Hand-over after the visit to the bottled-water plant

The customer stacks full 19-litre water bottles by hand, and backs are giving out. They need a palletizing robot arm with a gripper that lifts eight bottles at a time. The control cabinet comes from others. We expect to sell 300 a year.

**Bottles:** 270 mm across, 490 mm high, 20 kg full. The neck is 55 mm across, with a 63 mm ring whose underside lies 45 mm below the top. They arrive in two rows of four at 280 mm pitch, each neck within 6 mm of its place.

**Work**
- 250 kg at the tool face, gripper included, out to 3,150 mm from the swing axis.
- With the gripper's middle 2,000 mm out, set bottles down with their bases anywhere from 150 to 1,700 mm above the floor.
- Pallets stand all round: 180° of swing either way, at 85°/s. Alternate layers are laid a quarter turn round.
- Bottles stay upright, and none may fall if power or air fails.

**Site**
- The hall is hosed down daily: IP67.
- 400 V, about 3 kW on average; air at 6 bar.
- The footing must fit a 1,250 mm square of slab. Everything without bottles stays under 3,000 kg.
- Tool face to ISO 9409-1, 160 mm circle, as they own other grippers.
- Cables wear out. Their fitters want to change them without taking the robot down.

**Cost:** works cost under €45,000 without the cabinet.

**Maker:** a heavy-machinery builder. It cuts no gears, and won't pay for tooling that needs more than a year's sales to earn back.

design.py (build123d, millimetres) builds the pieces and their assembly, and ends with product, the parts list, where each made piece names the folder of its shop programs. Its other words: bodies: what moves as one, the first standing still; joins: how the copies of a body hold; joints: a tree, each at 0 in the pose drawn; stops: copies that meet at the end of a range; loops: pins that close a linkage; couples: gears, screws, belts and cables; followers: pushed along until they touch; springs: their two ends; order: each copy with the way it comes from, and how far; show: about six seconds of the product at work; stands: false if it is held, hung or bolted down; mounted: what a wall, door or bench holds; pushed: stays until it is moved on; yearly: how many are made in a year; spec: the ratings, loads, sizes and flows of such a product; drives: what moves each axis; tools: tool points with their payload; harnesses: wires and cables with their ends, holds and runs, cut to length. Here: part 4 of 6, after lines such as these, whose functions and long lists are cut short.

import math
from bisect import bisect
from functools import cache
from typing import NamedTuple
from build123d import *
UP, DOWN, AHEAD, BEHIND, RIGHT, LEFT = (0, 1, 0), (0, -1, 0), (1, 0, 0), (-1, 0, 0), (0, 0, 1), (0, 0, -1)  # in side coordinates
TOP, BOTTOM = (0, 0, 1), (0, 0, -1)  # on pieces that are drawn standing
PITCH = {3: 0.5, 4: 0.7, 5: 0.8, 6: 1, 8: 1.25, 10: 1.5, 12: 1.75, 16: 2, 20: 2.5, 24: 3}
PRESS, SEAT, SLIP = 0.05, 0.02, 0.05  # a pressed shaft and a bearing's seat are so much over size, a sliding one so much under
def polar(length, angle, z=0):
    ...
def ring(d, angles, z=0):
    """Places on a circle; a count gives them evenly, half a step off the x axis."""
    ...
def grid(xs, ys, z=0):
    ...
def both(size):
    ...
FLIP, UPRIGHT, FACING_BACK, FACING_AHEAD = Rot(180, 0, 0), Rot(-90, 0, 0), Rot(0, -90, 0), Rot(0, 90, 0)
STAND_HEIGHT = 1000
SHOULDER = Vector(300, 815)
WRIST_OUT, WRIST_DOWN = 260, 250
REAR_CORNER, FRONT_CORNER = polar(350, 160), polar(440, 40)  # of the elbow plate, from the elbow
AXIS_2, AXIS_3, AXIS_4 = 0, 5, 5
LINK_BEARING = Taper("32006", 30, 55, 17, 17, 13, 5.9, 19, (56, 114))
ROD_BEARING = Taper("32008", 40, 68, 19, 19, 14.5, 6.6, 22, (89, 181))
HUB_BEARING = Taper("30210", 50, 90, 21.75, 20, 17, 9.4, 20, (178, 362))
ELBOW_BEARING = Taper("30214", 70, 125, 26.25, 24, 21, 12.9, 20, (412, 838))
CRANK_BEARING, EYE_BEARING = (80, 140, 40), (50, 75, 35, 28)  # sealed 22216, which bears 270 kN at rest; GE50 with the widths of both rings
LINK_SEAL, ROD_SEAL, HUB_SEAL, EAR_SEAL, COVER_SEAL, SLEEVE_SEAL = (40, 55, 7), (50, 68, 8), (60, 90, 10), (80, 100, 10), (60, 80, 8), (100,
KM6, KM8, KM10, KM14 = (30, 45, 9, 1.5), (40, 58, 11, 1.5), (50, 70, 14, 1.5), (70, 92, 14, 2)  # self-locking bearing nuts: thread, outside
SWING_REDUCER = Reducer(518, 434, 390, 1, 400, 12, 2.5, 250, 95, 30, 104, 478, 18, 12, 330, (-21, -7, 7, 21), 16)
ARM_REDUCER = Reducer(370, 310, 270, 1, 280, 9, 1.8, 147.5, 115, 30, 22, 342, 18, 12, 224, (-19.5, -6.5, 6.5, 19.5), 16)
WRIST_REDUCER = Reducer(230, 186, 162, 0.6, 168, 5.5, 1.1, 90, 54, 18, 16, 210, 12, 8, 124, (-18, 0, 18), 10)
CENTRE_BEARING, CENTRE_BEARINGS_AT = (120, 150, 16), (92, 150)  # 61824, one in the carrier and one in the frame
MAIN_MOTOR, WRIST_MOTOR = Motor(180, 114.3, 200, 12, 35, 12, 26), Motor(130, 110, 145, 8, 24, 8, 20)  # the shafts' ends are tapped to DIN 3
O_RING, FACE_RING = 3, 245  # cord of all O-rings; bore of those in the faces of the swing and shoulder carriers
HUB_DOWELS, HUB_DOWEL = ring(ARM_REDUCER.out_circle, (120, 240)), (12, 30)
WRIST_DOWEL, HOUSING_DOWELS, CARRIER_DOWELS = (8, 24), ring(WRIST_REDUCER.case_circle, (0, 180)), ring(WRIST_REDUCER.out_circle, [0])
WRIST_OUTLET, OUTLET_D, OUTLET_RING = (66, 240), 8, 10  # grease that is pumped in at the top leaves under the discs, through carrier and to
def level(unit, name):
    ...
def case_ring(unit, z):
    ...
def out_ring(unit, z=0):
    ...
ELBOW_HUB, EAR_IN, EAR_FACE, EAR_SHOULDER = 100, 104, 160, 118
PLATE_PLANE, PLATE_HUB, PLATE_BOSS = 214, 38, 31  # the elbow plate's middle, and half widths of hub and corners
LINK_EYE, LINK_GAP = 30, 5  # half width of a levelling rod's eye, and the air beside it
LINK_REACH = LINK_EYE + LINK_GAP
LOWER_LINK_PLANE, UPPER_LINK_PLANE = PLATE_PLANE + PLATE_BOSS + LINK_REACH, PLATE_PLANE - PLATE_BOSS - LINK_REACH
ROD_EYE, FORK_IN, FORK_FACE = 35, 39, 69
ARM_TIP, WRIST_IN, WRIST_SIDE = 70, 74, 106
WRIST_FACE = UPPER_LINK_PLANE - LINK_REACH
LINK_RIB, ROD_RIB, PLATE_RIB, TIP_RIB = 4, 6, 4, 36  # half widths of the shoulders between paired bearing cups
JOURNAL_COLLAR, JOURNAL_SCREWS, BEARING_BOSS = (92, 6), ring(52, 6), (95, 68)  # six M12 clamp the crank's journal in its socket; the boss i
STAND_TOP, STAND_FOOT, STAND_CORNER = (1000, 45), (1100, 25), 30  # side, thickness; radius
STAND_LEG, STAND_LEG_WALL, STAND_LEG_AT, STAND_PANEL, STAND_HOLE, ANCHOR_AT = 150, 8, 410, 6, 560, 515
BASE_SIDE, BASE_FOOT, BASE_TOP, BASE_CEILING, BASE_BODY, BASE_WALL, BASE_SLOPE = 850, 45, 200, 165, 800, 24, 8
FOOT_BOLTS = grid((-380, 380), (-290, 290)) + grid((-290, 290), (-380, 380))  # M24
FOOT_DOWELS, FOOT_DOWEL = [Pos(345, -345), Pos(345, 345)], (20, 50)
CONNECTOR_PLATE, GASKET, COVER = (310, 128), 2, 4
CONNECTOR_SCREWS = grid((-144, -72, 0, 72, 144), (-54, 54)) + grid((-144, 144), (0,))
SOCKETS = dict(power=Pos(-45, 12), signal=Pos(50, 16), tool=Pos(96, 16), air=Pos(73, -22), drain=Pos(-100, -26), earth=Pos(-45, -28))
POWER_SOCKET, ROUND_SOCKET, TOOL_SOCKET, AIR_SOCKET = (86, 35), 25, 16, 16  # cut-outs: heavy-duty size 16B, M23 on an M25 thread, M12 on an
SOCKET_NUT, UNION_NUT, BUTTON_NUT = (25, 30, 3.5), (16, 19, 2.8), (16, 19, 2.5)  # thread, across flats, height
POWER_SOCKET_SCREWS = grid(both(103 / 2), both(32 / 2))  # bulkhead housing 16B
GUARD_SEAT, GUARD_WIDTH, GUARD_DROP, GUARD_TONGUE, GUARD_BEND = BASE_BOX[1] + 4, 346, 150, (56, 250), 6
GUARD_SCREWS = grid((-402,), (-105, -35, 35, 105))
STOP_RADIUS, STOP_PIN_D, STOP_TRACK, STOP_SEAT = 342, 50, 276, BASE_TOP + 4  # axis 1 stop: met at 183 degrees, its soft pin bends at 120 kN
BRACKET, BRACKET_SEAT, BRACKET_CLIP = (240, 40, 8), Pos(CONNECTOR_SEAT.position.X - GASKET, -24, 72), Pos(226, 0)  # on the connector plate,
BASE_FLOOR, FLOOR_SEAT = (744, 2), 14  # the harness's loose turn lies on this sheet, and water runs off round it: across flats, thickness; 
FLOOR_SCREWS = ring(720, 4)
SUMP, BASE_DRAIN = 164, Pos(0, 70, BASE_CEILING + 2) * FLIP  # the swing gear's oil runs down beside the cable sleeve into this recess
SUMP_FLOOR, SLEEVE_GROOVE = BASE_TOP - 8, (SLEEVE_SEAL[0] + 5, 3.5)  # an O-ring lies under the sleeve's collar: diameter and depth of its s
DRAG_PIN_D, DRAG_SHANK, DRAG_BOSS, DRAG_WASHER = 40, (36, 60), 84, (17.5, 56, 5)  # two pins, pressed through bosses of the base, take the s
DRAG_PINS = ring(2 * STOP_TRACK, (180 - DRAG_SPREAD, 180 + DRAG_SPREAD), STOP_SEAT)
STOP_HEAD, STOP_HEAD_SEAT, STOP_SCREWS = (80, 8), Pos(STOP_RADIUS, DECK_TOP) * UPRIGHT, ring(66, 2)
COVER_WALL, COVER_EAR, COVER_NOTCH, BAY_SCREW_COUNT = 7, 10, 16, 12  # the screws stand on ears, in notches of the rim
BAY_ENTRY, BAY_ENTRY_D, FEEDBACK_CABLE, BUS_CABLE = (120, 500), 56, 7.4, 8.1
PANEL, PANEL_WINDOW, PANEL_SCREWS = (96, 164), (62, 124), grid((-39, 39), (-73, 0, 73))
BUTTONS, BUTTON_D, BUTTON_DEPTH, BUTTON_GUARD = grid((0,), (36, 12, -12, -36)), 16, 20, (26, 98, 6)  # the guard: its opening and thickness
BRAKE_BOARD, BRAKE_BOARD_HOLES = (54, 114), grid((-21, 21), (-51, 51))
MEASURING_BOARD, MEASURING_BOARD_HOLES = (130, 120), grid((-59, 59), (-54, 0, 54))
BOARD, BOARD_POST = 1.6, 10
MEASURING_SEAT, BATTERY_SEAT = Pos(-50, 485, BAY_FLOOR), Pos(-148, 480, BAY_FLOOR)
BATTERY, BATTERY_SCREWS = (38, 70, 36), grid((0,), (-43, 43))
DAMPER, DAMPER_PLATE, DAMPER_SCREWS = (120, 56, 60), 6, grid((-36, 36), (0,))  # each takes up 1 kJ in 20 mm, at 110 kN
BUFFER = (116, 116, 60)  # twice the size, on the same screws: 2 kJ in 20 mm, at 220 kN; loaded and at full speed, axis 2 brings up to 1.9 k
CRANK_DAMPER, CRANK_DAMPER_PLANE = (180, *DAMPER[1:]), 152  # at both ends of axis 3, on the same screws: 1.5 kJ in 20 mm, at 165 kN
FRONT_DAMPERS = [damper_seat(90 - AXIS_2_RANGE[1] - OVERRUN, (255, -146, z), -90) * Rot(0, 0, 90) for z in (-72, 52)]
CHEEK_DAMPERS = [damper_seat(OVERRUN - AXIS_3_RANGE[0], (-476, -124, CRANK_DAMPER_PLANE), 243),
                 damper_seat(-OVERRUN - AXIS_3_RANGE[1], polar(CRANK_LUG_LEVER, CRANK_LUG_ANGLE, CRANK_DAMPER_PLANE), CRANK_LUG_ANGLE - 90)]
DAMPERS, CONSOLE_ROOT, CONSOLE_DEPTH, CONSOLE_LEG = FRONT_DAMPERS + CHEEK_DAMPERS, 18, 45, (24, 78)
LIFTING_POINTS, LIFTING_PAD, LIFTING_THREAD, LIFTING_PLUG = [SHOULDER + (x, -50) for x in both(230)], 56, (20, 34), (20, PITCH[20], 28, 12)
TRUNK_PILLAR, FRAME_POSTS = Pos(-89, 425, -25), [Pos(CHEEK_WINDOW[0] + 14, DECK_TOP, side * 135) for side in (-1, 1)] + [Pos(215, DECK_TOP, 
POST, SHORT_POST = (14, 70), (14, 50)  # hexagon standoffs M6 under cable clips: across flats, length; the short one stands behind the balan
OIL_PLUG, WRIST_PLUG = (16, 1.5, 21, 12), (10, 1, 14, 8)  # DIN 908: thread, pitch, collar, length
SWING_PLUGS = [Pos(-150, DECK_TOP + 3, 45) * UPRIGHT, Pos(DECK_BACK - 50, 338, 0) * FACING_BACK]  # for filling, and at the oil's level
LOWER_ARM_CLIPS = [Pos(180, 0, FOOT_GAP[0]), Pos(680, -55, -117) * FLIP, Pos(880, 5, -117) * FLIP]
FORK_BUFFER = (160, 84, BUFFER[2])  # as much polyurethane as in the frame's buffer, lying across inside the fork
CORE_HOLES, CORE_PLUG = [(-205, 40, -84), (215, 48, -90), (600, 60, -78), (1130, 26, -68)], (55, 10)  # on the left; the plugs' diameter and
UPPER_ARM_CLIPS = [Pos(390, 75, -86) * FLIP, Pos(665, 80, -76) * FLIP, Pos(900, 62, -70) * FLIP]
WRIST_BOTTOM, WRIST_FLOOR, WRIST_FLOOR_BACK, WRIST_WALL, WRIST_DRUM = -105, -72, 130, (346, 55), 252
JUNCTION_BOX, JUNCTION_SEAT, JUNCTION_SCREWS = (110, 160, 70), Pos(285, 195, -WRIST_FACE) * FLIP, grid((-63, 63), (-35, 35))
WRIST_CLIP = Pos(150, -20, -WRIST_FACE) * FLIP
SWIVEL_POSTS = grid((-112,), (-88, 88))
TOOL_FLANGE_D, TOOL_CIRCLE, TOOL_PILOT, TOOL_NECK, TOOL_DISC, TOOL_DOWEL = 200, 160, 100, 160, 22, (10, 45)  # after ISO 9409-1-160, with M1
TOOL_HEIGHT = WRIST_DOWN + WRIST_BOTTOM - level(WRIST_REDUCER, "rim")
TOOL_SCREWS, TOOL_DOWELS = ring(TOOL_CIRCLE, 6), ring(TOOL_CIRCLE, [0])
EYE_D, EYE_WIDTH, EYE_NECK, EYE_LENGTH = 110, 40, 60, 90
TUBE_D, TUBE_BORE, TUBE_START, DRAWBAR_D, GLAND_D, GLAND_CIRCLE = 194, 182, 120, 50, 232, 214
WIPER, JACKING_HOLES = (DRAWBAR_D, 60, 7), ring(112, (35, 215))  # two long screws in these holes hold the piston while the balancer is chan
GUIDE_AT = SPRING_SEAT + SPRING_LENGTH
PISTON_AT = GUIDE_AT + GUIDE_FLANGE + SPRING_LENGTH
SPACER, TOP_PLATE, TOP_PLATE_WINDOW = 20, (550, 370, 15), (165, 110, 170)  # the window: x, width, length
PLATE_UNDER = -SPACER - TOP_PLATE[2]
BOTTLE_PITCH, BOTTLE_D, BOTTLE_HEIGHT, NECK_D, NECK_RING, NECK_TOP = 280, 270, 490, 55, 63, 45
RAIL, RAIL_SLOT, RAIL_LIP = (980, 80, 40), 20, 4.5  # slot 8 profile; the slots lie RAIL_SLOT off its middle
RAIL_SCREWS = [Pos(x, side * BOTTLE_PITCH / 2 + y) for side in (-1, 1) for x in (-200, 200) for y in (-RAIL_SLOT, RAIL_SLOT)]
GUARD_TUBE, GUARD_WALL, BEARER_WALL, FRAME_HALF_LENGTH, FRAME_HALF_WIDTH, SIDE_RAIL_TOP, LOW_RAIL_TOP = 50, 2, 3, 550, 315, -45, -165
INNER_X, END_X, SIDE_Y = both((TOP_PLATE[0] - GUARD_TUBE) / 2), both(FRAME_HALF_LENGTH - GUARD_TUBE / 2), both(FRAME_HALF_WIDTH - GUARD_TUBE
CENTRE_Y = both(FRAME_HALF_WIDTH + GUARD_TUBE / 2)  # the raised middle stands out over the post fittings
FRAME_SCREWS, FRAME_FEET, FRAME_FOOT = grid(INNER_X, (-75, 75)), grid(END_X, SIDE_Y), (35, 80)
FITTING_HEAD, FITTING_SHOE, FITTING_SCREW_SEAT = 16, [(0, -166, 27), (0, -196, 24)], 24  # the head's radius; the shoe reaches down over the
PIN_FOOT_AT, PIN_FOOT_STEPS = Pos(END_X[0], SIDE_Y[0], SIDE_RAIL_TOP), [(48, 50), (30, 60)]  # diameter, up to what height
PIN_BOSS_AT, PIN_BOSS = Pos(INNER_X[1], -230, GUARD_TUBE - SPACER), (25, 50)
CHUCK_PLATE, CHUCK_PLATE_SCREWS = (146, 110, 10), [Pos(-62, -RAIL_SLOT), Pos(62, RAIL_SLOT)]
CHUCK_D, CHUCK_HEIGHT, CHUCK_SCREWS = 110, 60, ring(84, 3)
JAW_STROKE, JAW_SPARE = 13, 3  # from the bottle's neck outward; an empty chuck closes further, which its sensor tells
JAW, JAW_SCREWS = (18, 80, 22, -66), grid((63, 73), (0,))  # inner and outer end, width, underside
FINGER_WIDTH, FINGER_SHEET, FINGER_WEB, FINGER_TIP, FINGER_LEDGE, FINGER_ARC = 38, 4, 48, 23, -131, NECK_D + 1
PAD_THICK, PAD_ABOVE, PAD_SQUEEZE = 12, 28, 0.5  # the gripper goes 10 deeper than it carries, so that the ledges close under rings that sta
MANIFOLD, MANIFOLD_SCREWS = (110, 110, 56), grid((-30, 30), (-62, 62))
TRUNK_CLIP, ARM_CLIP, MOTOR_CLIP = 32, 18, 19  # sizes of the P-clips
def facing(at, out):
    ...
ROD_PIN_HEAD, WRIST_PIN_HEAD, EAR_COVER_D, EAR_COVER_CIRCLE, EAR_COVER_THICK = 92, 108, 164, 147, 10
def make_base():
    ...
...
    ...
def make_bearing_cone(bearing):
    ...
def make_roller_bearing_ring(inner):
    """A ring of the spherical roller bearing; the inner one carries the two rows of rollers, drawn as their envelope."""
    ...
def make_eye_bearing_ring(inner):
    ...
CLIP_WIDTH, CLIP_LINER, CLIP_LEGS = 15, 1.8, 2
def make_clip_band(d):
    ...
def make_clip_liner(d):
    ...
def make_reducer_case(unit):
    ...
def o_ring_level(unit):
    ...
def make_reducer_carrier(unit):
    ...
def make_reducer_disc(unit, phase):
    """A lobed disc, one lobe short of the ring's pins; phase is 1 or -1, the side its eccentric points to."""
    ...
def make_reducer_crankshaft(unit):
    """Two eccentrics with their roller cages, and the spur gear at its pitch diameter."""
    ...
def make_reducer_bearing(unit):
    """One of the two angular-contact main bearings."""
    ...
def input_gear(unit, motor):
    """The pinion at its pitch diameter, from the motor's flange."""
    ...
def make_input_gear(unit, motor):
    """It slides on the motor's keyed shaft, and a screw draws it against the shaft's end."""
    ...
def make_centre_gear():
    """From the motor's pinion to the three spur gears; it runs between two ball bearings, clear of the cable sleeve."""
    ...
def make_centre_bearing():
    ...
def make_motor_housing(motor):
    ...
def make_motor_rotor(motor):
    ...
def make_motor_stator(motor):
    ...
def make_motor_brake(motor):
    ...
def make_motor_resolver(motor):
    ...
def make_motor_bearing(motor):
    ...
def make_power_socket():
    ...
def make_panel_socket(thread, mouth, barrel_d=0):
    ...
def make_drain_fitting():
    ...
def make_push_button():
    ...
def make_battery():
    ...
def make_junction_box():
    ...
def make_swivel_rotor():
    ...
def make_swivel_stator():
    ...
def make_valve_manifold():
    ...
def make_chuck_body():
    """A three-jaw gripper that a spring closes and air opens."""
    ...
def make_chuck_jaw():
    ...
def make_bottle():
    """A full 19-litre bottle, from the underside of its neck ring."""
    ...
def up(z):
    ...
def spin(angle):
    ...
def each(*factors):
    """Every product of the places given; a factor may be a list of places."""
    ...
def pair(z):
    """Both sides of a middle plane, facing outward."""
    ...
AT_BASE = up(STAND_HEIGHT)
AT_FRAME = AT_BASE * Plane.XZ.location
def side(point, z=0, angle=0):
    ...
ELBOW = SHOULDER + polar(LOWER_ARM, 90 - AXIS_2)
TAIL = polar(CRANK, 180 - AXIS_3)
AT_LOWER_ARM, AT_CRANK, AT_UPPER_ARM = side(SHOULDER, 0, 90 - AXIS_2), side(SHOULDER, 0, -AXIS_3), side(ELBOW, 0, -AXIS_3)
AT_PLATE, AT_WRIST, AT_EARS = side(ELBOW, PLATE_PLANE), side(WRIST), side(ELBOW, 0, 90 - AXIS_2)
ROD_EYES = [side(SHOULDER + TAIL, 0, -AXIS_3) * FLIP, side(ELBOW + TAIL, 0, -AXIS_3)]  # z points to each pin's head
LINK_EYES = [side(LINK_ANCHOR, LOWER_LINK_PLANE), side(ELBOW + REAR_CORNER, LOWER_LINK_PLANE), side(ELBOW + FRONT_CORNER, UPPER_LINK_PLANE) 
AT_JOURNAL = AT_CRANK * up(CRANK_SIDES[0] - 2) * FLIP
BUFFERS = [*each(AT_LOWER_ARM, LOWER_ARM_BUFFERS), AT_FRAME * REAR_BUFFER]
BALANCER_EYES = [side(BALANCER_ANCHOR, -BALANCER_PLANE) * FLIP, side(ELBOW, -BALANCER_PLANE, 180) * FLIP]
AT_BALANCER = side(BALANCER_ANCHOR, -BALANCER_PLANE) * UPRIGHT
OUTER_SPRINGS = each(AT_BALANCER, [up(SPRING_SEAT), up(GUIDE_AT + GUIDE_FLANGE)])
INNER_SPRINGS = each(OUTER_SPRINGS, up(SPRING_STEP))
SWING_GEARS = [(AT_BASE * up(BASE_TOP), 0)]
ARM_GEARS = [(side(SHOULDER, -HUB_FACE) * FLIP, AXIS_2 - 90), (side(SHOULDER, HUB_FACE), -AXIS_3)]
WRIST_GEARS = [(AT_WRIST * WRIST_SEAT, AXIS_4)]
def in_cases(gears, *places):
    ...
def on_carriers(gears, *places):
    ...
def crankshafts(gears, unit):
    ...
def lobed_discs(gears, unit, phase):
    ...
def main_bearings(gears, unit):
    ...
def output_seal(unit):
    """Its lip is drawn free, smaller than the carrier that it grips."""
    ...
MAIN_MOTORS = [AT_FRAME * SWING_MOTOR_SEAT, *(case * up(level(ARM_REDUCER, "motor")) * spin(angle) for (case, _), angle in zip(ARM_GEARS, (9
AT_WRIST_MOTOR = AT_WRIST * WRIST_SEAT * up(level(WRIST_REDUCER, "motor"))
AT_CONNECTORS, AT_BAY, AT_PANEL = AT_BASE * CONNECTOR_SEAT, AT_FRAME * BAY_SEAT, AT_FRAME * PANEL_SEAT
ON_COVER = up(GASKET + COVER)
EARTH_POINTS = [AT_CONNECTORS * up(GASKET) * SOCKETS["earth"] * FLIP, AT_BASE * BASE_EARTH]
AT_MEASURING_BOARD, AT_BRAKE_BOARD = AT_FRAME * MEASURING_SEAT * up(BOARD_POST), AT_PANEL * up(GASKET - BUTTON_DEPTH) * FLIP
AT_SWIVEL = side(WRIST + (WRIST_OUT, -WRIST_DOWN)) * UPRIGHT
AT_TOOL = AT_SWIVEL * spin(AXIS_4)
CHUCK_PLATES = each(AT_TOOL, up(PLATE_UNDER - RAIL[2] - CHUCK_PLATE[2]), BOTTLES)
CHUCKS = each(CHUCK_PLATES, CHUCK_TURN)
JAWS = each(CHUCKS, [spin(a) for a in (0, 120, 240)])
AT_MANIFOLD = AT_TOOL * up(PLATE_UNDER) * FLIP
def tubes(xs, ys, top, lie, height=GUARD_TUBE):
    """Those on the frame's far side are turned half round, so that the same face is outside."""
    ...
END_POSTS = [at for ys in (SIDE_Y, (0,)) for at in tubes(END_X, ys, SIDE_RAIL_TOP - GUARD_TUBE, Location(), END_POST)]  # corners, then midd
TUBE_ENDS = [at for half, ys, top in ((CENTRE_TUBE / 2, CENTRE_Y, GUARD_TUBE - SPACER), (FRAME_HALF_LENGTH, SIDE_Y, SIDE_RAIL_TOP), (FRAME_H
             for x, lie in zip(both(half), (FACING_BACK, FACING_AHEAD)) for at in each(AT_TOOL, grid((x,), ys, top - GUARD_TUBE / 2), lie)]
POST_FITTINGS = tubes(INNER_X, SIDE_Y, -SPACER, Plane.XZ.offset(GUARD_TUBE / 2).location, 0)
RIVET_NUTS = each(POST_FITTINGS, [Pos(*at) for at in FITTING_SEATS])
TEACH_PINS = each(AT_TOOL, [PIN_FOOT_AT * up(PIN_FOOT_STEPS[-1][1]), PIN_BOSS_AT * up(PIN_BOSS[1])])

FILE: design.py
# Cable clips: size, body, seat, standoff if any, and the turn that points its y along the harness.
CLIPS = {
    "base": (TRUNK_CLIP, "base", AT_BASE * BRACKET_SEAT * BRACKET_CLIP * up(BRACKET[2]), None, -90),
    "deck": (TRUNK_CLIP, "frame", AT_FRAME * TRUNK_PILLAR * FACING_AHEAD, POST, 0),
    "hub": (TRUNK_CLIP, "frame", AT_FRAME * FRAME_POSTS[2] * UPRIGHT, POST, 90),
    "left window": (MOTOR_CLIP, "frame", AT_FRAME * FRAME_POSTS[0] * UPRIGHT, POST, 0),
    "right window": (MOTOR_CLIP, "frame", AT_FRAME * FRAME_POSTS[1] * UPRIGHT, POST, 0),
    "foot": (ARM_CLIP, "lower arm", AT_LOWER_ARM * LOWER_ARM_CLIPS[0], None, 90),
    "shank": (ARM_CLIP, "lower arm", AT_LOWER_ARM * LOWER_ARM_CLIPS[1], None, 90),
    "below elbow": (ARM_CLIP, "lower arm", AT_LOWER_ARM * LOWER_ARM_CLIPS[2], SHORT_POST, 70),
    "past elbow": (ARM_CLIP, "upper arm", AT_UPPER_ARM * UPPER_ARM_CLIPS[0], POST, 100),
    "mid arm": (ARM_CLIP, "upper arm", AT_UPPER_ARM * UPPER_ARM_CLIPS[1], None, 90),
    "arm tip": (ARM_CLIP, "upper arm", AT_UPPER_ARM * UPPER_ARM_CLIPS[2], POST, 105),
    "wrist": (ARM_CLIP, "wrist", AT_WRIST * WRIST_CLIP, POST, 90),
}
CLIP_AT = {name: seat * up(post[1] if post else 0) * spin(angle) for name, (_, _, seat, post, angle) in CLIPS.items()}


def clips_of(size):
    return [name for name, clip in CLIPS.items() if clip[0] == size]


if __name__ == "__main__":
    assembly = Compound(children=[
        Pos() * make_stand_foot(),  # Stand foot-1
        *[at * make_stand_leg() for at in grid(both(STAND_LEG_AT), both(STAND_LEG_AT), STAND_FOOT[1] + LEG_LENGTH / 2)],  # Stand leg
        *[spin(a) * Pos(0, STAND_LEG_AT + 40, STAND_FOOT[1] + LEG_LENGTH / 2) * UPRIGHT * make_stand_panel() for a in (0, 90, 180, 270)],  # Stand panel
        up(STAND_HEIGHT - SEAT_LEVEL) * make_stand_top(),  # Stand top-1
        AT_BASE * up(-FOOT_DOWEL[1] / 2) * FOOT_DOWELS[0] * make_dowel(*FOOT_DOWEL),  # Foot dowel-1
        AT_BASE * up(-FOOT_DOWEL[1] / 2) * FOOT_DOWELS[1] * make_diamond_dowel(*FOOT_DOWEL),  # Diamond dowel-1
        AT_BASE * make_base(),  # Base-1
        *[at * make_washer(25, 44, 4) for at in each(AT_BASE, up(BASE_FOOT + 3), FOOT_BOLTS)],  # Foot washer
        *[at * make_hexagon_bolt(90) for at in each(AT_BASE, up(BASE_FOOT + 7), FOOT_BOLTS)],  # Foot bolt
        AT_BASE * make_cable_sleeve(),  # Cable sleeve-1
        AT_BASE * up(SUMP_FLOOR - SLEEVE_GROOVE[1] + O_RING / 2) * make_o_ring(SLEEVE_SEAL[0]),  # Sleeve O-ring-1
        AT_BASE * up(CABLE_SLEEVE.start) * FLIP * make_edge_trim(),  # Edge trim-1
        AT_BASE * up(FLOOR_SEAT - BASE_FLOOR[1]) * make_base_floor(),  # Base floor-1
        *[at * make_cap_screw(6, 16) for at in each(AT_BASE, up(FLOOR_SEAT - BASE_FLOOR[1]), FLOOR_SCREWS, FLIP)],  # Floor screw
        AT_CONNECTORS * make_connector_gasket(),  # Connector gasket-1
        AT_CONNECTORS * up(GASKET) * make_connector_plate(),  # Connector plate-1
        AT_BASE * BRACKET_SEAT * make_harness_bracket(),  # Harness bracket-1
        *[at * make_cap_screw(6, 16) for at in each(AT_CONNECTORS, ON_COVER, CONNECTOR_SCREWS)],  # Connector plate screw
        AT_CONNECTORS * ON_COVER * SOCKETS["power"] * make_power_socket(),  # Power socket-1
        *[at * make_cap_screw(4, 10) for at in each(AT_CONNECTORS, ON_COVER, SOCKETS["power"], up(5), POWER_SOCKET_SCREWS)],  # Socket screw
        AT_CONNECTORS * ON_COVER * SOCKETS["signal"] * make_panel_socket(ROUND_SOCKET, 18),  # Signal socket-1
        AT_CONNECTORS * ON_COVER * SOCKETS["tool"] * make_panel_socket(TOOL_SOCKET, 9, 12),  # Tool socket-1
        AT_CONNECTORS * ON_COVER * SOCKETS["air"] * make_panel_socket(AIR_SOCKET, 8),  # Air socket-1
        AT_CONNECTORS * ON_COVER * SOCKETS["drain"] * make_panel_socket(AIR_SOCKET, 8),  # Drain socket-1
        AT_CONNECTORS * up(GASKET) * SOCKETS["signal"] * FLIP * make_nut(*SOCKET_NUT),  # Socket nut-1
        *[AT_CONNECTORS * up(GASKET) * SOCKETS[name] * FLIP * make_nut(*UNION_NUT) for name in ("air", "drain", "tool")],  # Union nut
        AT_BASE * BASE_DRAIN * make_drain_fitting(),  # Drain fitting-1
        *[at * make_cap_screw(6, 10) for at in EARTH_POINTS],  # Earth screw
        AT_CONNECTORS * ON_COVER * SOCKETS["earth"] * make_nut(6, 10, 5.2),  # Earth nut-1
        AT_BASE * up(GUARD_SEAT) * make_cable_guard(),  # Cable guard-1
        *[at * make_cap_screw(8, 16) for at in each(AT_BASE, up(GUARD_SEAT + COVER), GUARD_SCREWS)],  # Guard screw
        AT_BASE * up(STOP_SEAT + 0.1) * make_drag_stop(),  # Drag stop-1
        *[at * make_drag_stop_pin() for at in each(AT_BASE, DRAG_PINS)],  # Drag stop pin
        *[at * make_washer(*DRAG_WASHER) for at in each(AT_BASE, DRAG_PINS, up(DRAG_PIN_TOP))],  # Drag stop washer
        *[at * make_cap_screw(16, 25) for at in each(AT_BASE, DRAG_PINS, up(DRAG_PIN_TOP + DRAG_WASHER[2]))],  # Drag stop screw

        *[at * make_reducer_case(SWING_REDUCER) for at in in_cases(SWING_GEARS)],  # Swing reducer case
        *[at * make_reducer_carrier(SWING_REDUCER) for at in on_carriers(SWING_GEARS)],  # Swing reducer carrier
        *[at * make_reducer_crankshaft(SWING_REDUCER) for at in crankshafts(SWING_GEARS, SWING_REDUCER)],  # Swing reducer crankshaft
        *[at * make_reducer_disc(SWING_REDUCER, 1) for at in lobed_discs(SWING_GEARS, SWING_REDUCER, 1)],  # Swing reducer first disc
        *[at * make_reducer_disc(SWING_REDUCER, -1) for at in lobed_discs(SWING_GEARS, SWING_REDUCER, -1)],  # Swing reducer second disc
        *[at * make_reducer_bearing(SWING_REDUCER) for at in main_bearings(SWING_GEARS, SWING_REDUCER)],  # Swing reducer bearing
        *[at * output_seal(SWING_REDUCER) for at in in_cases(SWING_GEARS, up(level(SWING_REDUCER, "case")))],  # Swing reducer seal
        *[at * make_centre_gear() for at in in_cases(SWING_GEARS)],  # Swing reducer centre gear
        *[at * make_centre_bearing() for at in in_cases(SWING_GEARS, [up(z) for z in CENTRE_BEARINGS_AT])],  # Swing reducer centre bearing
        MAIN_MOTORS[0] * make_input_gear(SWING_REDUCER, MAIN_MOTOR),  # Swing reducer pinion-1
        MAIN_MOTORS[0] * up(input_gear(SWING_REDUCER, MAIN_MOTOR).start) * FLIP * make_cap_screw(12, 35),  # Swing pinion screw-1
        *[at * make_o_ring(groove_root(SWING_REDUCER.body)) for at in in_cases(SWING_GEARS, up(o_ring_level(SWING_REDUCER)))],  # Swing case O-ring
        *[at * make_cap_screw(12, 50) for at in in_cases(SWING_GEARS, case_ring(SWING_REDUCER, level(SWING_REDUCER, "seat")), FLIP)],  # Swing case screw
        *[at * make_cap_screw(16, 60) for at in each(AT_BASE, out_ring(SWING_REDUCER, BASE_CEILING + 2), FLIP)],  # Swing carrier screw

        AT_FRAME * make_turning_frame(),  # Turning frame-1
        AT_BASE * up(SLEEVE_SEAL_AT + SLEEVE_SEAL[2]) * FLIP * make_shaft_seal(*SLEEVE_SEAL),  # Sleeve seal-1
        AT_BASE * make_waist_bush(),  # Waist bush-1
        AT_FRAME * STOP_HEAD_SEAT * make_stop_pin(),  # Stop pin-1
        *[at * make_cap_screw(6, 16) for at in each(AT_FRAME, STOP_HEAD_SEAT, up(STOP_HEAD[1]), STOP_SCREWS)],  # Stop pin screw
        *[at * make_damper_plate(DAMPER) for at in each(AT_FRAME, FRONT_DAMPERS)],  # Damper plate
        *[at * make_damper_block(DAMPER) for at in each(AT_FRAME, FRONT_DAMPERS)],  # Damper block
        *[at * make_damper_plate(CRANK_DAMPER) for at in each(AT_FRAME, CHEEK_DAMPERS)],  # Crank damper plate
        *[at * make_damper_block(CRANK_DAMPER) for at in each(AT_FRAME, CHEEK_DAMPERS)],  # Crank damper block
        *[at * make_cap_screw(8, 20) for at in each(AT_FRAME, DAMPERS, up(DAMPER_PLATE), DAMPER_SCREWS)],  # Damper screw
        *[at * make_oil_plug(*OIL_PLUG) for at in each(AT_FRAME, SWING_PLUGS) + in_cases(ARM_GEARS, plug_ring(*ARM_DRIVE))],  # Oil plug
        *[AT_FRAME * facing(*seat) * make_oil_plug(*LIFTING_PLUG) for seat in LIFTING_SEATS],  # Lifting plug
        AT_FRAME * Pos(*BAY_ENTRY) * make_grommet(),  # Bay grommet-1
        AT_BAY * make_bay_gasket(),  # Bay gasket-1
        AT_BAY * up(GASKET) * make_bay_cover(),  # Bay cover-1
        *[at * make_cap_screw(6, 25) for at in each(AT_BAY, up(GASKET + COVER_EAR), BAY_SCREWS)],  # Bay screw
        *[at * make_standoff(3, 5.5, BOARD_POST, 6) for at in each(AT_FRAME, MEASURING_SEAT, MEASURING_BOARD_HOLES)],  # Measuring board post
        AT_MEASURING_BOARD * make_measuring_board(),  # Measuring board-1
        *[at * make_cap_screw(3, 6) for at in each(AT_MEASURING_BOARD, up(BOARD), MEASURING_BOARD_HOLES)],  # Measuring board screw
        AT_FRAME * BATTERY_SEAT * make_battery(),  # Battery-1
        *[at * make_cap_screw(4, 12) for at in each(AT_FRAME, BATTERY_SEAT, up(6), BATTERY_SCREWS)],  # Battery screw
        AT_PANEL * make_panel_gasket(),  # Panel gasket-1
        AT_PANEL * up(GASKET) * make_brake_panel(),  # Brake panel-1
        AT_PANEL * ON_COVER * make_button_guard(),  # Button guard-1
        *[at * make_cap_screw(6, 20) for at in each(AT_PANEL, ON_COVER, up(BUTTON_GUARD[2]), PANEL_SCREWS)],  # Panel screw
        *[at * make_push_button() for at in each(AT_PANEL, ON_COVER, BUTTONS)],  # Brake button
        *[at * make_nut(*BUTTON_NUT) for at in each(AT_PANEL, up(GASKET), BUTTONS, FLIP)],  # Button nut
        *[at * make_standoff(3, 5.5, BUTTON_DEPTH, COVER) for at in each(AT_PANEL, up(GASKET), FLIP, BRAKE_BOARD_HOLES)],  # Brake board post
        AT_BRAKE_BOARD * make_brake_board(),  # Brake board-1
        *[at * make_cap_screw(3, 6) for at in each(AT_BRAKE_BOARD, up(BOARD), BRAKE_BOARD_HOLES)],  # Brake board screw

        *[at * make_motor_housing(MAIN_MOTOR) for at in MAIN_MOTORS],  # Main motor housing
        *[at * make_motor_stator(MAIN_MOTOR) for at in MAIN_MOTORS],  # Main motor stator
        *[at * make_motor_rotor(MAIN_MOTOR) for at in MAIN_MOTORS],  # Main motor rotor
        *[at * make_motor_brake(MAIN_MOTOR) for at in MAIN_MOTORS],  # Main motor brake
        *[at * make_motor_resolver(MAIN_MOTOR) for at in MAIN_MOTORS],  # Main motor resolver
        *[at * make_motor_bearing(MAIN_MOTOR) for at in each(MAIN_MOTORS, [up(3), up(level(MAIN_MOTOR, "shield"))])],  # Main motor bearing
        *[at * make_o_ring(groove_root(MAIN_MOTOR.spigot)) for at in each(MAIN_MOTORS, up(-3.5))],  # Main motor O-ring

        *[at * make_cap_screw(12, 35) for at in each(MAIN_MOTORS, ring(MAIN_MOTOR.circle, 4, level(MAIN_MOTOR, "flange")))],  # Main motor screw

        *[at * make_reducer_case(ARM_REDUCER) for at in in_cases(ARM_GEARS)],  # Arm reducer case
        *[at * make_reducer_carrier(ARM_REDUCER) for at in on_carriers(ARM_GEARS)],  # Arm reducer carrier
        *[at * make_reducer_crankshaft(ARM_REDUCER) for at in crankshafts(ARM_GEARS, ARM_REDUCER)],  # Arm reducer crankshaft
        *[at * make_reducer_disc(ARM_REDUCER, 1) for at in lobed_discs(ARM_GEARS, ARM_REDUCER, 1)],  # Arm reducer first disc
        *[at * make_reducer_disc(ARM_REDUCER, -1) for at in lobed_discs(ARM_GEARS, ARM_REDUCER, -1)],  # Arm reducer second disc
        *[at * make_reducer_bearing(ARM_REDUCER) for at in main_bearings(ARM_GEARS, ARM_REDUCER)],  # Arm reducer bearing
        *[at * output_seal(ARM_REDUCER) for at in in_cases(ARM_GEARS, up(level(ARM_REDUCER, "case")))],  # Arm reducer seal
        *[at * make_input_gear(ARM_REDUCER, MAIN_MOTOR) for at in MAIN_MOTORS[1:]],  # Arm reducer pinion
        *[at * make_cap_screw(12, 45) for at in each(MAIN_MOTORS[1:], up(input_gear(ARM_REDUCER, MAIN_MOTOR).start), FLIP)],  # Arm pinion screw
        *[at * make_o_ring(groove_root(ARM_REDUCER.body)) for at in in_cases(ARM_GEARS, up(o_ring_level(ARM_REDUCER)))],  # Arm case O-ring
        *[at * make_o_ring(FACE_RING) for at in in_cases(ARM_GEARS + SWING_GEARS, up(0.3 * O_RING))],  # Hub O-ring
        *[at * make_dowel(HUB_DOWEL[0] - SLIP / 2, HUB_DOWEL[1]) for at in on_carriers(ARM_GEARS, up(-HUB_DOWEL[1] / 2), HUB_DOWELS[0])],  # Hub dowel
        *[at * make_diamond_dowel(*HUB_DOWEL) for at in on_carriers(ARM_GEARS, up(HUB_DOWEL[1] / 2), HUB_DOWELS[1], FLIP)],  # Hub diamond dowel
        *[at * make_cap_screw(16, 140) for at in on_carriers(ARM_GEARS, out_ring(ARM_REDUCER, level(ARM_REDUCER, "carrier")))],  # Hub screw
        *[at * make_arm_motor_flange() for at in in_cases(ARM_GEARS)],  # Arm motor flange
        *[at * make_cap_screw(12, 80) for at in in_cases(ARM_GEARS, case_ring(ARM_REDUCER, level(ARM_REDUCER, "rim")))],  # Cheek screw

        AT_LOWER_ARM * make_lower_arm(),  # Lower arm-1
        *[at * make_damper_plate(FORK_BUFFER) for at in BUFFERS[:2]],  # Fork buffer plate
        *[at * make_damper_block(FORK_BUFFER) for at in BUFFERS[:2]],  # Fork buffer
        BUFFERS[2] * make_damper_plate(BUFFER),  # Buffer plate-1
        BUFFERS[2] * make_damper_block(BUFFER),  # Buffer-1
        *[at * make_cap_screw(8, 20) for at in each(BUFFERS, up(DAMPER_PLATE), DAMPER_SCREWS)],  # Buffer screw
        AT_CRANK * make_crank(),  # Crank-1
        AT_JOURNAL * make_crank_journal(),  # Crank journal-1
        *[at * make_cap_screw(12, 80) for at in each(AT_JOURNAL, up(JOURNAL_END), JOURNAL_SCREWS)],  # Journal screw
        AT_JOURNAL * up(JOURNAL_COLLAR[1]) * make_roller_bearing_ring(True),  # Crank bearing inner ring-1
        AT_JOURNAL * up(JOURNAL_COLLAR[1]) * make_roller_bearing_ring(False),  # Crank bearing outer ring-1
        side(SHOULDER + TAIL, 0, 90 - AXIS_2) * make_drive_rod(),  # Drive rod-1
        *[at * make_rod_pin() for at in ROD_EYES],  # Rod pin
        *[at * make_rod_sleeve() for at in ROD_EYES],  # Rod sleeve
        *[at * make_rod_spacer() for at in ROD_EYES],  # Rod spacer
        *[at * make_bearing_cup(ROD_BEARING) for at in each(ROD_EYES, pair(ROD_RIB))],  # Rod bearing cup
        *[at * make_bearing_cone(ROD_BEARING) for at in each(ROD_EYES, pair(ROD_RIB))],  # Rod bearing cone
        *[at * make_shaft_seal(*ROD_SEAL) for at in each(ROD_EYES, pair(ROD_EYE), FLIP)],  # Rod seal
        *[at * make_lock_nut(*KM8) for at in each(ROD_EYES, FLIP, up(FORK_FACE + 1))],  # Rod nut
        *[at * make_cap_screw(6, 20) for at in each(ROD_EYES, ring(ROD_PIN_HEAD - 18, 4, FORK_FACE + PIN_HEAD))],  # Rod pin screw

        AT_UPPER_ARM * make_upper_arm(),  # Upper arm-1
        *[AT_UPPER_ARM * facing(at, LEFT) * make_core_plug() for at in CORE_HOLES],  # Core plug
        *[at * make_arm_plug() for at in each(AT_UPPER_ARM, ARM_PLUGS)],  # Arm plug
        AT_UPPER_ARM * make_plate_stub(),  # Plate stub-1
        AT_UPPER_ARM * FLIP * make_balancer_stub(),  # Balancer stub-1
        AT_UPPER_ARM * up(PLATE_STUB.inside[0][1]) * make_cap_screw(16, 200),  # Plate stub screw-1
        AT_UPPER_ARM * FLIP * up(BALANCER_STUB.inside[0][1]) * make_cap_screw(16, 260),  # Balancer stub screw-1
        *[at * make_bearing_cup(ELBOW_BEARING) for at in each(AT_EARS, pair(EAR_SHOULDER))],  # Elbow bearing cup
        *[at * make_bearing_cone(ELBOW_BEARING) for at in each(AT_EARS, pair(EAR_SHOULDER))],  # Elbow bearing cone
        *[at * make_shaft_seal(*EAR_SEAL) for at in each(AT_EARS, pair(EAR_IN + 1))],  # Ear seal
        *[at * make_lock_nut(*KM14) for at in each(AT_EARS, pair(EAR_SPAN))],  # Elbow nut
        *[at * make_ear_cover() for at in each(AT_EARS, pair(EAR_FACE))],  # Ear cover
        *[at * make_shaft_seal(*COVER_SEAL) for at in each(AT_EARS, pair(EAR_FACE + EAR_COVER_THICK), FLIP)],  # Ear cover seal
        *[at * make_cap_screw(6, 20) for at in each(AT_EARS, pair(EAR_FACE + EAR_COVER_THICK), ring(EAR_COVER_CIRCLE, 6))],  # Ear cover screw

        AT_PLATE * make_elbow_plate(),  # Elbow plate-1
        *[at * make_bearing_cup(HUB_BEARING) for at in each(AT_PLATE, pair(PLATE_RIB)) + each(AT_WRIST, pair(TIP_RIB))],  # Hub bearing cup
        *[at * make_bearing_cone(HUB_BEARING) for at in each(AT_PLATE, pair(PLATE_RIB)) + each(AT_WRIST, pair(TIP_RIB))],  # Hub bearing cone
        *[at * make_shaft_seal(*HUB_SEAL) for at in [AT_PLATE * up(-PLATE_HUB), *each(AT_WRIST, pair(ARM_TIP), FLIP)]],  # Hub seal
        *[at * make_lock_nut(*KM10) for at in [AT_PLATE * up(PLATE_SPAN), AT_WRIST * FLIP * up(WRIST_FACE + 1), *each(BALANCER_EYES, up(EYE_BEARING[2] / 2))]],  # Hub nut
        AT_PLATE * up(PLATE_HUB) * make_plate_cap(),  # Plate cap-1
        LINK_EYES[0] * spin(90 - AXIS_2) * make_lower_levelling_rod(),  # Lower levelling rod-1
        side(ELBOW + FRONT_CORNER, UPPER_LINK_PLANE, -AXIS_3) * make_upper_levelling_rod(),  # Upper levelling rod-1
        *[at * make_link_pin() for at in each(LINK_EYES, up(-LINK_REACH))],  # Link pin
        *[at * make_cap_screw(10, 90) for at in each(LINK_EYES[:3], up(LINK_PIN.inside[0][1] - LINK_REACH))],  # Link pin screw
        LINK_EYES[3] * up(LINK_PIN.inside[0][1] - LINK_REACH) * make_cap_screw(10, 100),  # Wrist pin screw-1
        *[at * make_bearing_cup(LINK_BEARING) for at in each(LINK_EYES, pair(LINK_RIB))],  # Link bearing cup
        *[at * make_bearing_cone(LINK_BEARING) for at in each(LINK_EYES, pair(LINK_RIB))],  # Link bearing cone
        *[at * make_shaft_seal(*LINK_SEAL) for at in each(LINK_EYES, up(-LINK_EYE))],  # Link seal
        *[at * make_lock_nut(*KM6) for at in each(LINK_EYES, up(LINK_SPAN))],  # Link nut
        *[at * make_link_cap() for at in each(LINK_EYES, up(LINK_EYE))],  # Link cap

        BALANCER_EYES[0] * up(-ANCHOR_REACH) * make_anchor_pin(),  # Anchor pin-1
        BALANCER_EYES[0] * up(ANCHOR_PIN.inside[0][1] - ANCHOR_REACH) * make_cap_screw(12, 110),  # Anchor pin screw-1
        *[at * make_balancer_eye() for at in each(BALANCER_EYES, up(-EYE_WIDTH / 2))],  # Balancer eye
        *[at * make_eye_bearing_ring(True) for at in BALANCER_EYES],  # Eye bearing inner ring
        *[at * make_eye_bearing_ring(False) for at in BALANCER_EYES],  # Eye bearing outer ring
        AT_BALANCER * make_balancer_tube(),  # Balancer tube-1
        AT_BALANCER * make_balancer_cap(),  # Balancer cap-1
        AT_BALANCER * up(BALANCER_CAP.start) * FLIP * make_hexagon_bolt(55),  # Balancer eye bolt-1
        *[at * make_cap_screw(10, 12) for at in each(AT_BALANCER, up(BALANCER_TOP), JACKING_HOLES)],  # Blanking screw
        AT_BALANCER * make_balancer_ring(),  # Balancer ring-1
        AT_BALANCER * make_balancer_gland(),  # Balancer gland-1
        AT_BALANCER * make_gland_bush(),  # Gland bush-1
        AT_BALANCER * up(GLAND_BUSH.start) * FLIP * make_shaft_seal(*WIPER),  # Drawbar wiper-1
        *[at * make_cap_screw(8, 35) for at in each(AT_BALANCER, ring(GLAND_CIRCLE, 8, BALANCER_GLAND.start), FLIP)],  # Gland screw
        AT_BALANCER * make_drawbar(),  # Drawbar-1
        AT_BALANCER * make_piston(),  # Piston-1
        AT_BALANCER * make_piston_ring(),  # Piston ring-1
        AT_BALANCER * up(PISTON_AT + 16) * make_piston_nut(),  # Piston nut-1
        AT_BALANCER * up(GUIDE_AT) * make_spring_guide(),  # Spring guide-1
        *[at * make_outer_spring() for at in OUTER_SPRINGS],  # Outer spring
        *[at * make_inner_spring() for at in INNER_SPRINGS],  # Inner spring

        AT_WRIST * make_wrist_housing(),  # Wrist housing-1
        AT_WRIST * make_wrist_shaft(),  # Wrist shaft-1
        AT_WRIST * make_wrist_sleeve(),  # Wrist sleeve-1
        *[at * make_cap_screw(6, 20) for at in each(AT_WRIST, ring(WRIST_PIN_HEAD - 18, 4, WRIST_FACE + PIN_HEAD))],  # Wrist shaft screw
        *[at * make_reducer_case(WRIST_REDUCER) for at in in_cases(WRIST_GEARS)],  # Wrist reducer case
        *[at * make_reducer_carrier(WRIST_REDUCER) for at in on_carriers(WRIST_GEARS)],  # Wrist reducer carrier
        *[at * make_reducer_crankshaft(WRIST_REDUCER) for at in crankshafts(WRIST_GEARS, WRIST_REDUCER)],  # Wrist reducer crankshaft
        *[at * make_reducer_disc(WRIST_REDUCER, 1) for at in lobed_discs(WRIST_GEARS, WRIST_REDUCER, 1)],  # Wrist reducer first disc
        *[at * make_reducer_disc(WRIST_REDUCER, -1) for at in lobed_discs(WRIST_GEARS, WRIST_REDUCER, -1)],  # Wrist reducer second disc
        *[at * make_reducer_bearing(WRIST_REDUCER) for at in main_bearings(WRIST_GEARS, WRIST_REDUCER)],  # Wrist reducer bearing
        *[at * output_seal(WRIST_REDUCER) for at in in_cases(WRIST_GEARS, up(level(WRIST_REDUCER, "case")))],  # Wrist reducer seal
        AT_WRIST_MOTOR * make_input_gear(WRIST_REDUCER, WRIST_MOTOR),  # Wrist reducer pinion-1
        AT_WRIST_MOTOR * up(input_gear(WRIST_REDUCER, WRIST_MOTOR).start) * FLIP * make_cap_screw(8, 25),  # Wrist pinion screw-1
        *[at * make_o_ring(groove_root(WRIST_REDUCER.body)) for at in in_cases(WRIST_GEARS, up(o_ring_level(WRIST_REDUCER)))],  # Wrist case O-ring
        *[at * make_cap_screw(8, 50) for at in in_cases(WRIST_GEARS, case_ring(WRIST_REDUCER, level(WRIST_REDUCER, "seat")), FLIP)],  # Wrist case screw
        *[at * make_wrist_motor_flange() for at in in_cases(WRIST_GEARS)],  # Wrist motor flange
        AT_WRIST * UNDER_WRIST * HOUSING_DOWELS[0] * up(-WRIST_DOWEL[1] / 2) * make_dowel(*WRIST_DOWEL),  # Wrist dowel-1
        *[at * make_diamond_dowel(*WRIST_DOWEL) for at in each(each(AT_WRIST, UNDER_WRIST, HOUSING_DOWELS[1], FLIP) + on_carriers(WRIST_GEARS, CARRIER_DOWELS), spin(90), up(-WRIST_DOWEL[1] / 2))],  # Wrist diamond dowel
        *[at * make_oil_plug(*WRIST_PLUG) for at in in_cases(WRIST_GEARS, plug_ring(*WRIST_DRIVE))],  # Grease plug
        AT_WRIST_MOTOR * make_motor_housing(WRIST_MOTOR),  # Wrist motor housing-1
        AT_WRIST_MOTOR * make_motor_stator(WRIST_MOTOR),  # Wrist motor stator-1
        AT_WRIST_MOTOR * make_motor_rotor(WRIST_MOTOR),  # Wrist motor rotor-1
        AT_WRIST_MOTOR * make_motor_brake(WRIST_MOTOR),  # Wrist motor brake-1
        AT_WRIST_MOTOR * make_motor_resolver(WRIST_MOTOR),  # Wrist motor resolver-1
        *[at * make_motor_bearing(WRIST_MOTOR) for at in each(AT_WRIST_MOTOR, [up(3), up(level(WRIST_MOTOR, "shield"))])],  # Wrist motor bearing
        AT_WRIST_MOTOR * up(-3.5) * make_o_ring(groove_root(WRIST_MOTOR.spigot)),  # Wrist motor O-ring-1
        *[at * make_cap_screw(8, 25) for at in each(AT_WRIST_MOTOR, ring(WRIST_MOTOR.circle, 4, level(WRIST_MOTOR, "flange")))],  # Wrist motor screw
        AT_WRIST * JUNCTION_SEAT * make_junction_box(),  # Junction box-1
        *[at * make_cap_screw(6, 16) for at in each(AT_WRIST, JUNCTION_SEAT, up(6), JUNCTION_SCREWS)],  # Junction box screw
        AT_TOOL * make_tool_flange(),  # Tool flange-1
        AT_TOOL * Pos(polar(*WRIST_OUTLET, TOOL_HEIGHT + 0.3 * O_RING)) * make_o_ring(OUTLET_RING),  # Outlet O-ring-1
        AT_TOOL * WRIST_DRAIN * make_arm_plug(),  # Wrist drain plug-1
        *[at * make_cap_screw(10, 60) for at in each(AT_TOOL, out_ring(WRIST_REDUCER, FLANGE_SCREW_SEAT), FLIP)],  # Tool flange screw
        AT_TOOL * make_swivel_rotor(),  # Swivel rotor-1
        *[at * make_cap_screw(6, 25) for at in each(AT_TOOL, SWIVEL_SCREWS, FLIP)],  # Swivel rotor screw
        AT_SWIVEL * make_swivel_stator(),  # Swivel stator-1
        *[at * make_standoff(6, *POST, 10) for at in each(AT_SWIVEL, up(WRIST_DOWN + WRIST_BOTTOM), SWIVEL_POSTS, FLIP)],  # Swivel post
        *[at * make_cap_screw(6, 20) for at in each(AT_SWIVEL, up(WRIST_DOWN + WRIST_BOTTOM), SWIVEL_POSTS, FLIP, up(POST[1] + 8))],  # Swivel post screw

        *[seat * make_standoff(6, *POST, 10) for _, _, seat, post, _ in CLIPS.values() if post == POST],  # Clip post
        *[seat * make_standoff(6, *SHORT_POST, 10) for _, _, seat, post, _ in CLIPS.values() if post == SHORT_POST],  # Short clip post
        *[CLIP_AT[name] * make_clip_band(TRUNK_CLIP) for name in clips_of(TRUNK_CLIP)],  # Trunk clip band
        *[CLIP_AT[name] * make_clip_liner(TRUNK_CLIP) for name in clips_of(TRUNK_CLIP)],  # Trunk clip liner
        *[CLIP_AT[name] * make_clip_band(MOTOR_CLIP) for name in clips_of(MOTOR_CLIP)],  # Motor clip band
        *[CLIP_AT[name] * make_clip_liner(MOTOR_CLIP) for name in clips_of(MOTOR_CLIP)],  # Motor clip liner
        *[CLIP_AT[name] * make_clip_band(ARM_CLIP) for name in clips_of(ARM_CLIP)],  # Arm clip band
        *[CLIP_AT[name] * make_clip_liner(ARM_CLIP) for name in clips_of(ARM_CLIP)],  # Arm clip liner
        *[at * up(CLIP_LEGS) * make_cap_screw(6, 12) for at in CLIP_AT.values()],  # Clip screw

        *[at * make_dowel(*TOOL_DOWEL) for at in each(AT_TOOL, up(PLATE_UNDER + 1), TOOL_DOWELS)],  # Tool dowel
        AT_TOOL * make_gripper_spacer(),  # Gripper spacer-1
        AT_TOOL * up(PLATE_UNDER) * make_top_plate(),  # Top plate-1
        *[at * make_cap_screw(12, 50) for at in each(AT_TOOL, up(PLATE_UNDER), TOOL_SCREWS, FLIP)],  # Gripper screw
        *[at * make_bearer_tube() for at in tubes(INNER_X, (0,), GUARD_TUBE - SPACER, UPRIGHT)],  # Bearer tube
        *[at * make_cross_tube() for top in (SIDE_RAIL_TOP, LOW_RAIL_TOP) for at in tubes(END_X, (0,), top, UPRIGHT)],  # Cross tube
        *[at * make_centre_tube() for at in tubes((0,), CENTRE_Y, GUARD_TUBE - SPACER, FACING_AHEAD)],  # Centre tube
        *[at * make_side_tube() for at in tubes(both(FRAME_HALF_LENGTH - SIDE_TUBE / 2), SIDE_Y, SIDE_RAIL_TOP, FACING_AHEAD)],  # Side tube
        *[at * make_low_tube() for at in tubes((0,), SIDE_Y, LOW_RAIL_TOP, FACING_AHEAD)],  # Low tube
        *[at * make_inner_post() for at in tubes(INNER_X, SIDE_Y, -SPACER, Location(), INNER_POST)],  # Inner post
        *[at * make_end_post() for at in END_POSTS],  # End post
        *[at * make_tube_plug() for at in TUBE_ENDS],  # Tube plug
        *[at * make_frame_foot() for at in each(AT_TOOL, up(LOW_RAIL_TOP - GUARD_TUBE), FRAME_FEET)],  # Frame foot
        *[at * make_rivet_nut() for at in RIVET_NUTS],  # Rivet nut
        *[at * make_post_fitting() for at in POST_FITTINGS],  # Post fitting
        *[at * make_cap_screw(8, 40) for at in each(RIVET_NUTS, up(FITTING_SCREW_SEAT))],  # Fitting screw
        AT_TOOL * PIN_FOOT_AT * make_pin_foot(),  # Pin foot-1
        AT_TOOL * PIN_BOSS_AT * make_pin_boss(),  # Pin boss-1
        *[at * make_teach_pin() for at in TEACH_PINS],  # Teach pin
        *[at * make_cap_screw(8, 16) for at in each(AT_TOOL, up(BEARER_WALL - SPACER), FRAME_SCREWS)],  # Frame screw
        *[at * make_slotted_rail() for at in each(AT_TOOL, grid((0,), both(BOTTLE_PITCH / 2), PLATE_UNDER - RAIL[2] / 2))],  # Slotted rail
        *[at * make_slot_nut() for at in each(AT_TOOL, up(PLATE_UNDER - RAIL_LIP), RAIL_SCREWS)],  # Rail nut
        *[at * make_cap_screw(8, 25) for at in each(AT_TOOL, up(-SPACER), RAIL_SCREWS)],  # Rail screw
        *[at * make_chuck_plate() for at in CHUCK_PLATES],  # Chuck plate
        *[at * make_slot_nut() for at in each(CHUCK_PLATES, up(CHUCK_PLATE[2] + RAIL_LIP), CHUCK_PLATE_SCREWS, FLIP)],  # Chuck plate nut
        *[at * make_cap_screw(8, 20) for at in each(CHUCK_PLATES, CHUCK_PLATE_SCREWS, FLIP)],  # Chuck plate screw
        *[at * make_chuck_body() for at in CHUCKS],  # Chuck body
        *[at * make_cap_screw(6, 70) for at in each(CHUCKS, up(-CHUCK_HEIGHT), CHUCK_SCREWS, FLIP)],  # Chuck screw
        *[at * make_chuck_jaw() for at in JAWS],  # Chuck jaw
        *[at * make_finger() for at in JAWS],  # Finger
        *[at * make_cap_screw(5, 12) for at in each(JAWS, up(JAW[3] - FINGER_SHEET), JAW_SCREWS, FLIP)],  # Finger screw
        *[at * make_neck_pad() for at in each(JAWS, up(FINGER_LEDGE + PAD_ABOVE))],  # Neck pad
        AT_MANIFOLD * make_valve_manifold(),  # Valve manifold-1
        *[at * make_cap_screw(5, 16) for at in each(AT_MANIFOLD, up(6), MANIFOLD_SCREWS)],  # Manifold screw
        *[at * make_bottle() for at in each(CHUCKS, up(FINGER_LEDGE))],  # Bottle
    ])


# ================================================================ the product
def copies(name, first, last=None):
    """Name-1 to Name-first, or Name-first to Name-last."""
    return [f"{name}-{k}" for k in (range(1, first + 1) if last is None else range(first, last + 1))]


def lot(name, size, k):
    """The k-th lot of so many copies."""
    return copies(name, size * (k - 1) + 1, size * k)


def point(place):
    return [round(v, 3) for v in place.position]


def way(place, direction=TOP):
    return [round(v, 5) for v in (place * Pos(direction)).position - place.position]


ORANGE, DARK, WHITE, GREY, BLACK = "#e8641e paint", "#232427 paint", "#e6e6ea paint", "#bdbab8 paint", "#141416 paint"
IRON, DUCTILE, CAST_ALUMINIUM, ALLOY_STEEL, MILD_STEEL, ALUMINIUM, PROFILE = "cast iron", "ductile iron", "aluminium A356", "alloy steel 42CrMo4", "mild steel S235", "aluminium 6061-T6", "aluminium 6063-T6"
ACETAL = "acetal (POM)"


def made_of(material, finish, *names):
    return {name: {"folder": name.lower().replace(" ", "_"), "material": material, "finish": finish} for name in names}


def bought(what, *names, **facts):
    return {name: {"bought": what, **facts} for name in names}


def thread(male, d, z0, z1, pitch=0, at=Pos()):
    return {"male": male, "d": d, "pitch": pitch or PITCH[d], "from": point(at * up(z0)), "to": point(at * up(z1))}


def steel(grams, finish="blackened steel", **facts):
    return {"material": "steel", "finish": finish, "grams": grams, **facts}


def rubber(grams):
    return {"material": "rubber NBR", "finish": "black rubber", "grams": grams}


def reducer_pieces(name, what, unit, grams):
    finishes = {"case": ORANGE, "carrier": "steel", "crankshaft": "blackened steel", "first disc": "ground steel", "second disc": "ground steel", "bearing": "chrome", "pinion": "ground steel", "centre gear": "ground steel", "centre bearing": "chrome"}
    pieces = {f"{name} {part}": {"bought": what, **steel(weight, finish)} for (part, finish), weight in zip(finishes.items(), grams)}
    if unit is not ARM_REDUCER:
        pieces[f"{name} carrier"]["threads"] = [thread(False, unit.out_m, 0, 2 * unit.out_m, at=at) for at in out_ring(unit)]
    return pieces | bought(what, f"{name} seal", **rubber(round(0.6 * unit.carrier)))

def motor_pieces(name, what, motor, grams):
    looks = {"housing": ("aluminium", BLACK), "stator": ("copper", "copper"), "rotor": ("steel", "ground steel"), "brake": ("steel", "zinc steel"), "resolver": ("steel", "brass"), "bearing": ("steel", "chrome")}
    pieces = {f"{name} {part}": {"bought": what, "material": material, "finish": finish, "grams": weight} for (part, (material, finish)), weight in zip(looks.items(), grams)}
    pieces[f"{name} rotor"]["threads"] = [thread(False, motor.shaft_m, 0, 2 * motor.shaft_m, at=up(level(motor, "shaft")))]
    return pieces


def taper_pieces(name, bearing):
    what = f"taper roller bearing {bearing.name}, {bearing.bore} x {bearing.outside} x {bearing.width}"
    return {f"{name} {part}": {"bought": what, "material": "bearing steel 100Cr6", "finish": "ground steel", "grams": grams} for part, grams in zip(("cup", "cone"), bearing.grams)}


def seal_piece(name, size):
    return bought("rotary shaft seal {} x {} x {}, type A, nbr".format(*size), name, **rubber(round((size[1] ** 2 - size[0] ** 2) * size[2] / 580)))


def nut_piece(name, nut, grams):
    return bought(f"self-locking bearing nut with all-metal friction ring, size KM{nut[0] // 5}, M{nut[0]}x{nut[3]}", name, **steel(grams, threads=[thread(False, nut[0], 0, nut[2], nut[3])]))


def panel_nut_piece(name, nut, pitch):
    d, across, height = nut
    return bought(f"hex lock nut M{d}x{pitch}, {across} across flats, {height} high", name, material="brass", finish="nickel", grams=round(across ** 2 * height / 400), threads=[thread(False, d, 0, height, pitch)])


def standoff_piece(names, m, across, length, stud):
    return bought(f"hexagon standoff M{m} x {length}, male-female, steel", *names, **steel(round(across ** 2 * length * 0.0066), "zinc steel", threads=[thread(True, m, 0, -stud), thread(False, m, length, length - 2.4 * m)]))


def plug_piece(name, plug, grams):
    return bought(f"screw plug DIN908 M{plug[0]}x{plug[1]} with captive sealing ring", name, **steel(grams, "zinc steel", threads=[thread(True, plug[0], 0, -plug[3], plug[1])]))


CLIP_NAMES = {TRUNK_CLIP: "Trunk clip", MOTOR_CLIP: "Motor clip", ARM_CLIP: "Arm clip"}
POST_NAMES = {POST: "Clip post", SHORT_POST: "Short clip post"}
# Cap screws are class 12.9. But for the earth screws, they go in with thread locker, which also seals the threads that pass through a cover; it is listed as no join
CAP_SCREWS = {
    "M3x6": ["Measuring board screw", "Brake board screw"], "M4x10": ["Socket screw"], "M4x12": ["Battery screw"], "M5x12": ["Finger screw"], "M5x16": ["Manifold screw"], "M6x10": ["Earth screw"], "M6x12": ["Clip screw"],
    "M6x16": ["Connector plate screw", "Stop pin screw", "Junction box screw", "Floor screw"], "M6x20": ["Panel screw", "Rod pin screw", "Ear cover screw", "Wrist shaft screw", "Swivel post screw"], "M6x25": ["Swivel rotor screw", "Bay screw"],
    "M6x70": ["Chuck screw"], "M8x16": ["Guard screw", "Frame screw"], "M8x20": ["Chuck plate screw", "Damper screw", "Buffer screw"], "M8x25": ["Wrist pinion screw", "Wrist motor screw", "Rail screw"], "M8x35": ["Gland screw"],
    "M8x40": ["Fitting screw"], "M8x50": ["Wrist case screw"], "M10x12": ["Blanking screw"], "M10x60": ["Tool flange screw"], "M10x90": ["Link pin screw"], "M10x100": ["Wrist pin screw"], "M12x35": ["Main motor screw", "Swing pinion screw"], "M12x45": ["Arm pinion screw"],
    "M12x50": ["Swing case screw", "Gripper screw"], "M12x80": ["Cheek screw", "Journal screw"], "M12x110": ["Anchor pin screw"], "M16x25": ["Drag stop screw"], "M16x60": ["Swing carrier screw"], "M16x140": ["Hub screw"],
    "M16x200": ["Plate stub screw"], "M16x260": ["Balancer stub screw"],
}
SWIVEL, CHUCK = "through-bore robot swivel, one air way and eight slip rings, bore 160", f"three-jaw pneumatic gripper cylinder 110, spring closed, 6 bar, {JAW_STROKE + JAW_SPARE} mm a jaw, with jaw sensor"
STOP_DAMPER, LONG_DAMPER, STOP_BUFFER, FOLD_BUFFER = ("stop damper {} x {} x {}, polyurethane 90 Shore A bonded to a steel plate, {} kJ".format(*size, energy)
                                                      for size, energy in ((DAMPER, 1), (CRANK_DAMPER, 1.5), (BUFFER, 2), (FORK_BUFFER, 2)))
PIECES = {
    **made_of(MILD_STEEL, DARK, "Stand foot", "Stand leg", "Stand panel", "Stand top", "Connector plate", "Harness bracket", "Cable guard", "Brake panel", "Button guard"),
    **made_of("wear steel 450 HB", "blackened steel", "Drag stop"),
    **made_of(IRON, ORANGE, "Base", "Turning frame", "Arm motor flange", "Elbow plate"),
    **made_of(DUCTILE, ORANGE, "Lower arm", "Crank", "Drive rod", "Upper arm", "Lower levelling rod", "Upper levelling rod"),
    **made_of(CAST_ALUMINIUM, ORANGE, "Wrist housing", "Wrist motor flange", "Bay cover"),
    **made_of(ALLOY_STEEL, "blackened steel", "Link pin", "Rod pin", "Rod sleeve", "Rod spacer", "Wrist sleeve", "Plate stub", "Balancer stub", "Anchor pin", "Crank journal", "Drag stop pin", "Tool flange"),
    **made_of(ALLOY_STEEL, ORANGE, "Wrist shaft"),
    **made_of(ALUMINIUM, BLACK, "Link cap"),
    **made_of(ALUMINIUM, ORANGE, "Ear cover", "Plate cap"),
    **made_of("structural steel S355", GREY, "Balancer tube", "Balancer cap", "Balancer ring", "Balancer gland"),
    **made_of("structural steel S355", "blackened steel", "Balancer eye", "Cable sleeve", "Stop pin"),
    **made_of(DUCTILE, "blackened steel", "Piston"),
    **made_of("steel C45", "chrome", "Drawbar"),
    **made_of("phosphor bronze", "bronze", "Gland bush", "Piston ring"),
    **made_of(ACETAL, "white plastic", "Spring guide"),
    **made_of("spring steel", "blackened steel", "Outer spring", "Inner spring"),
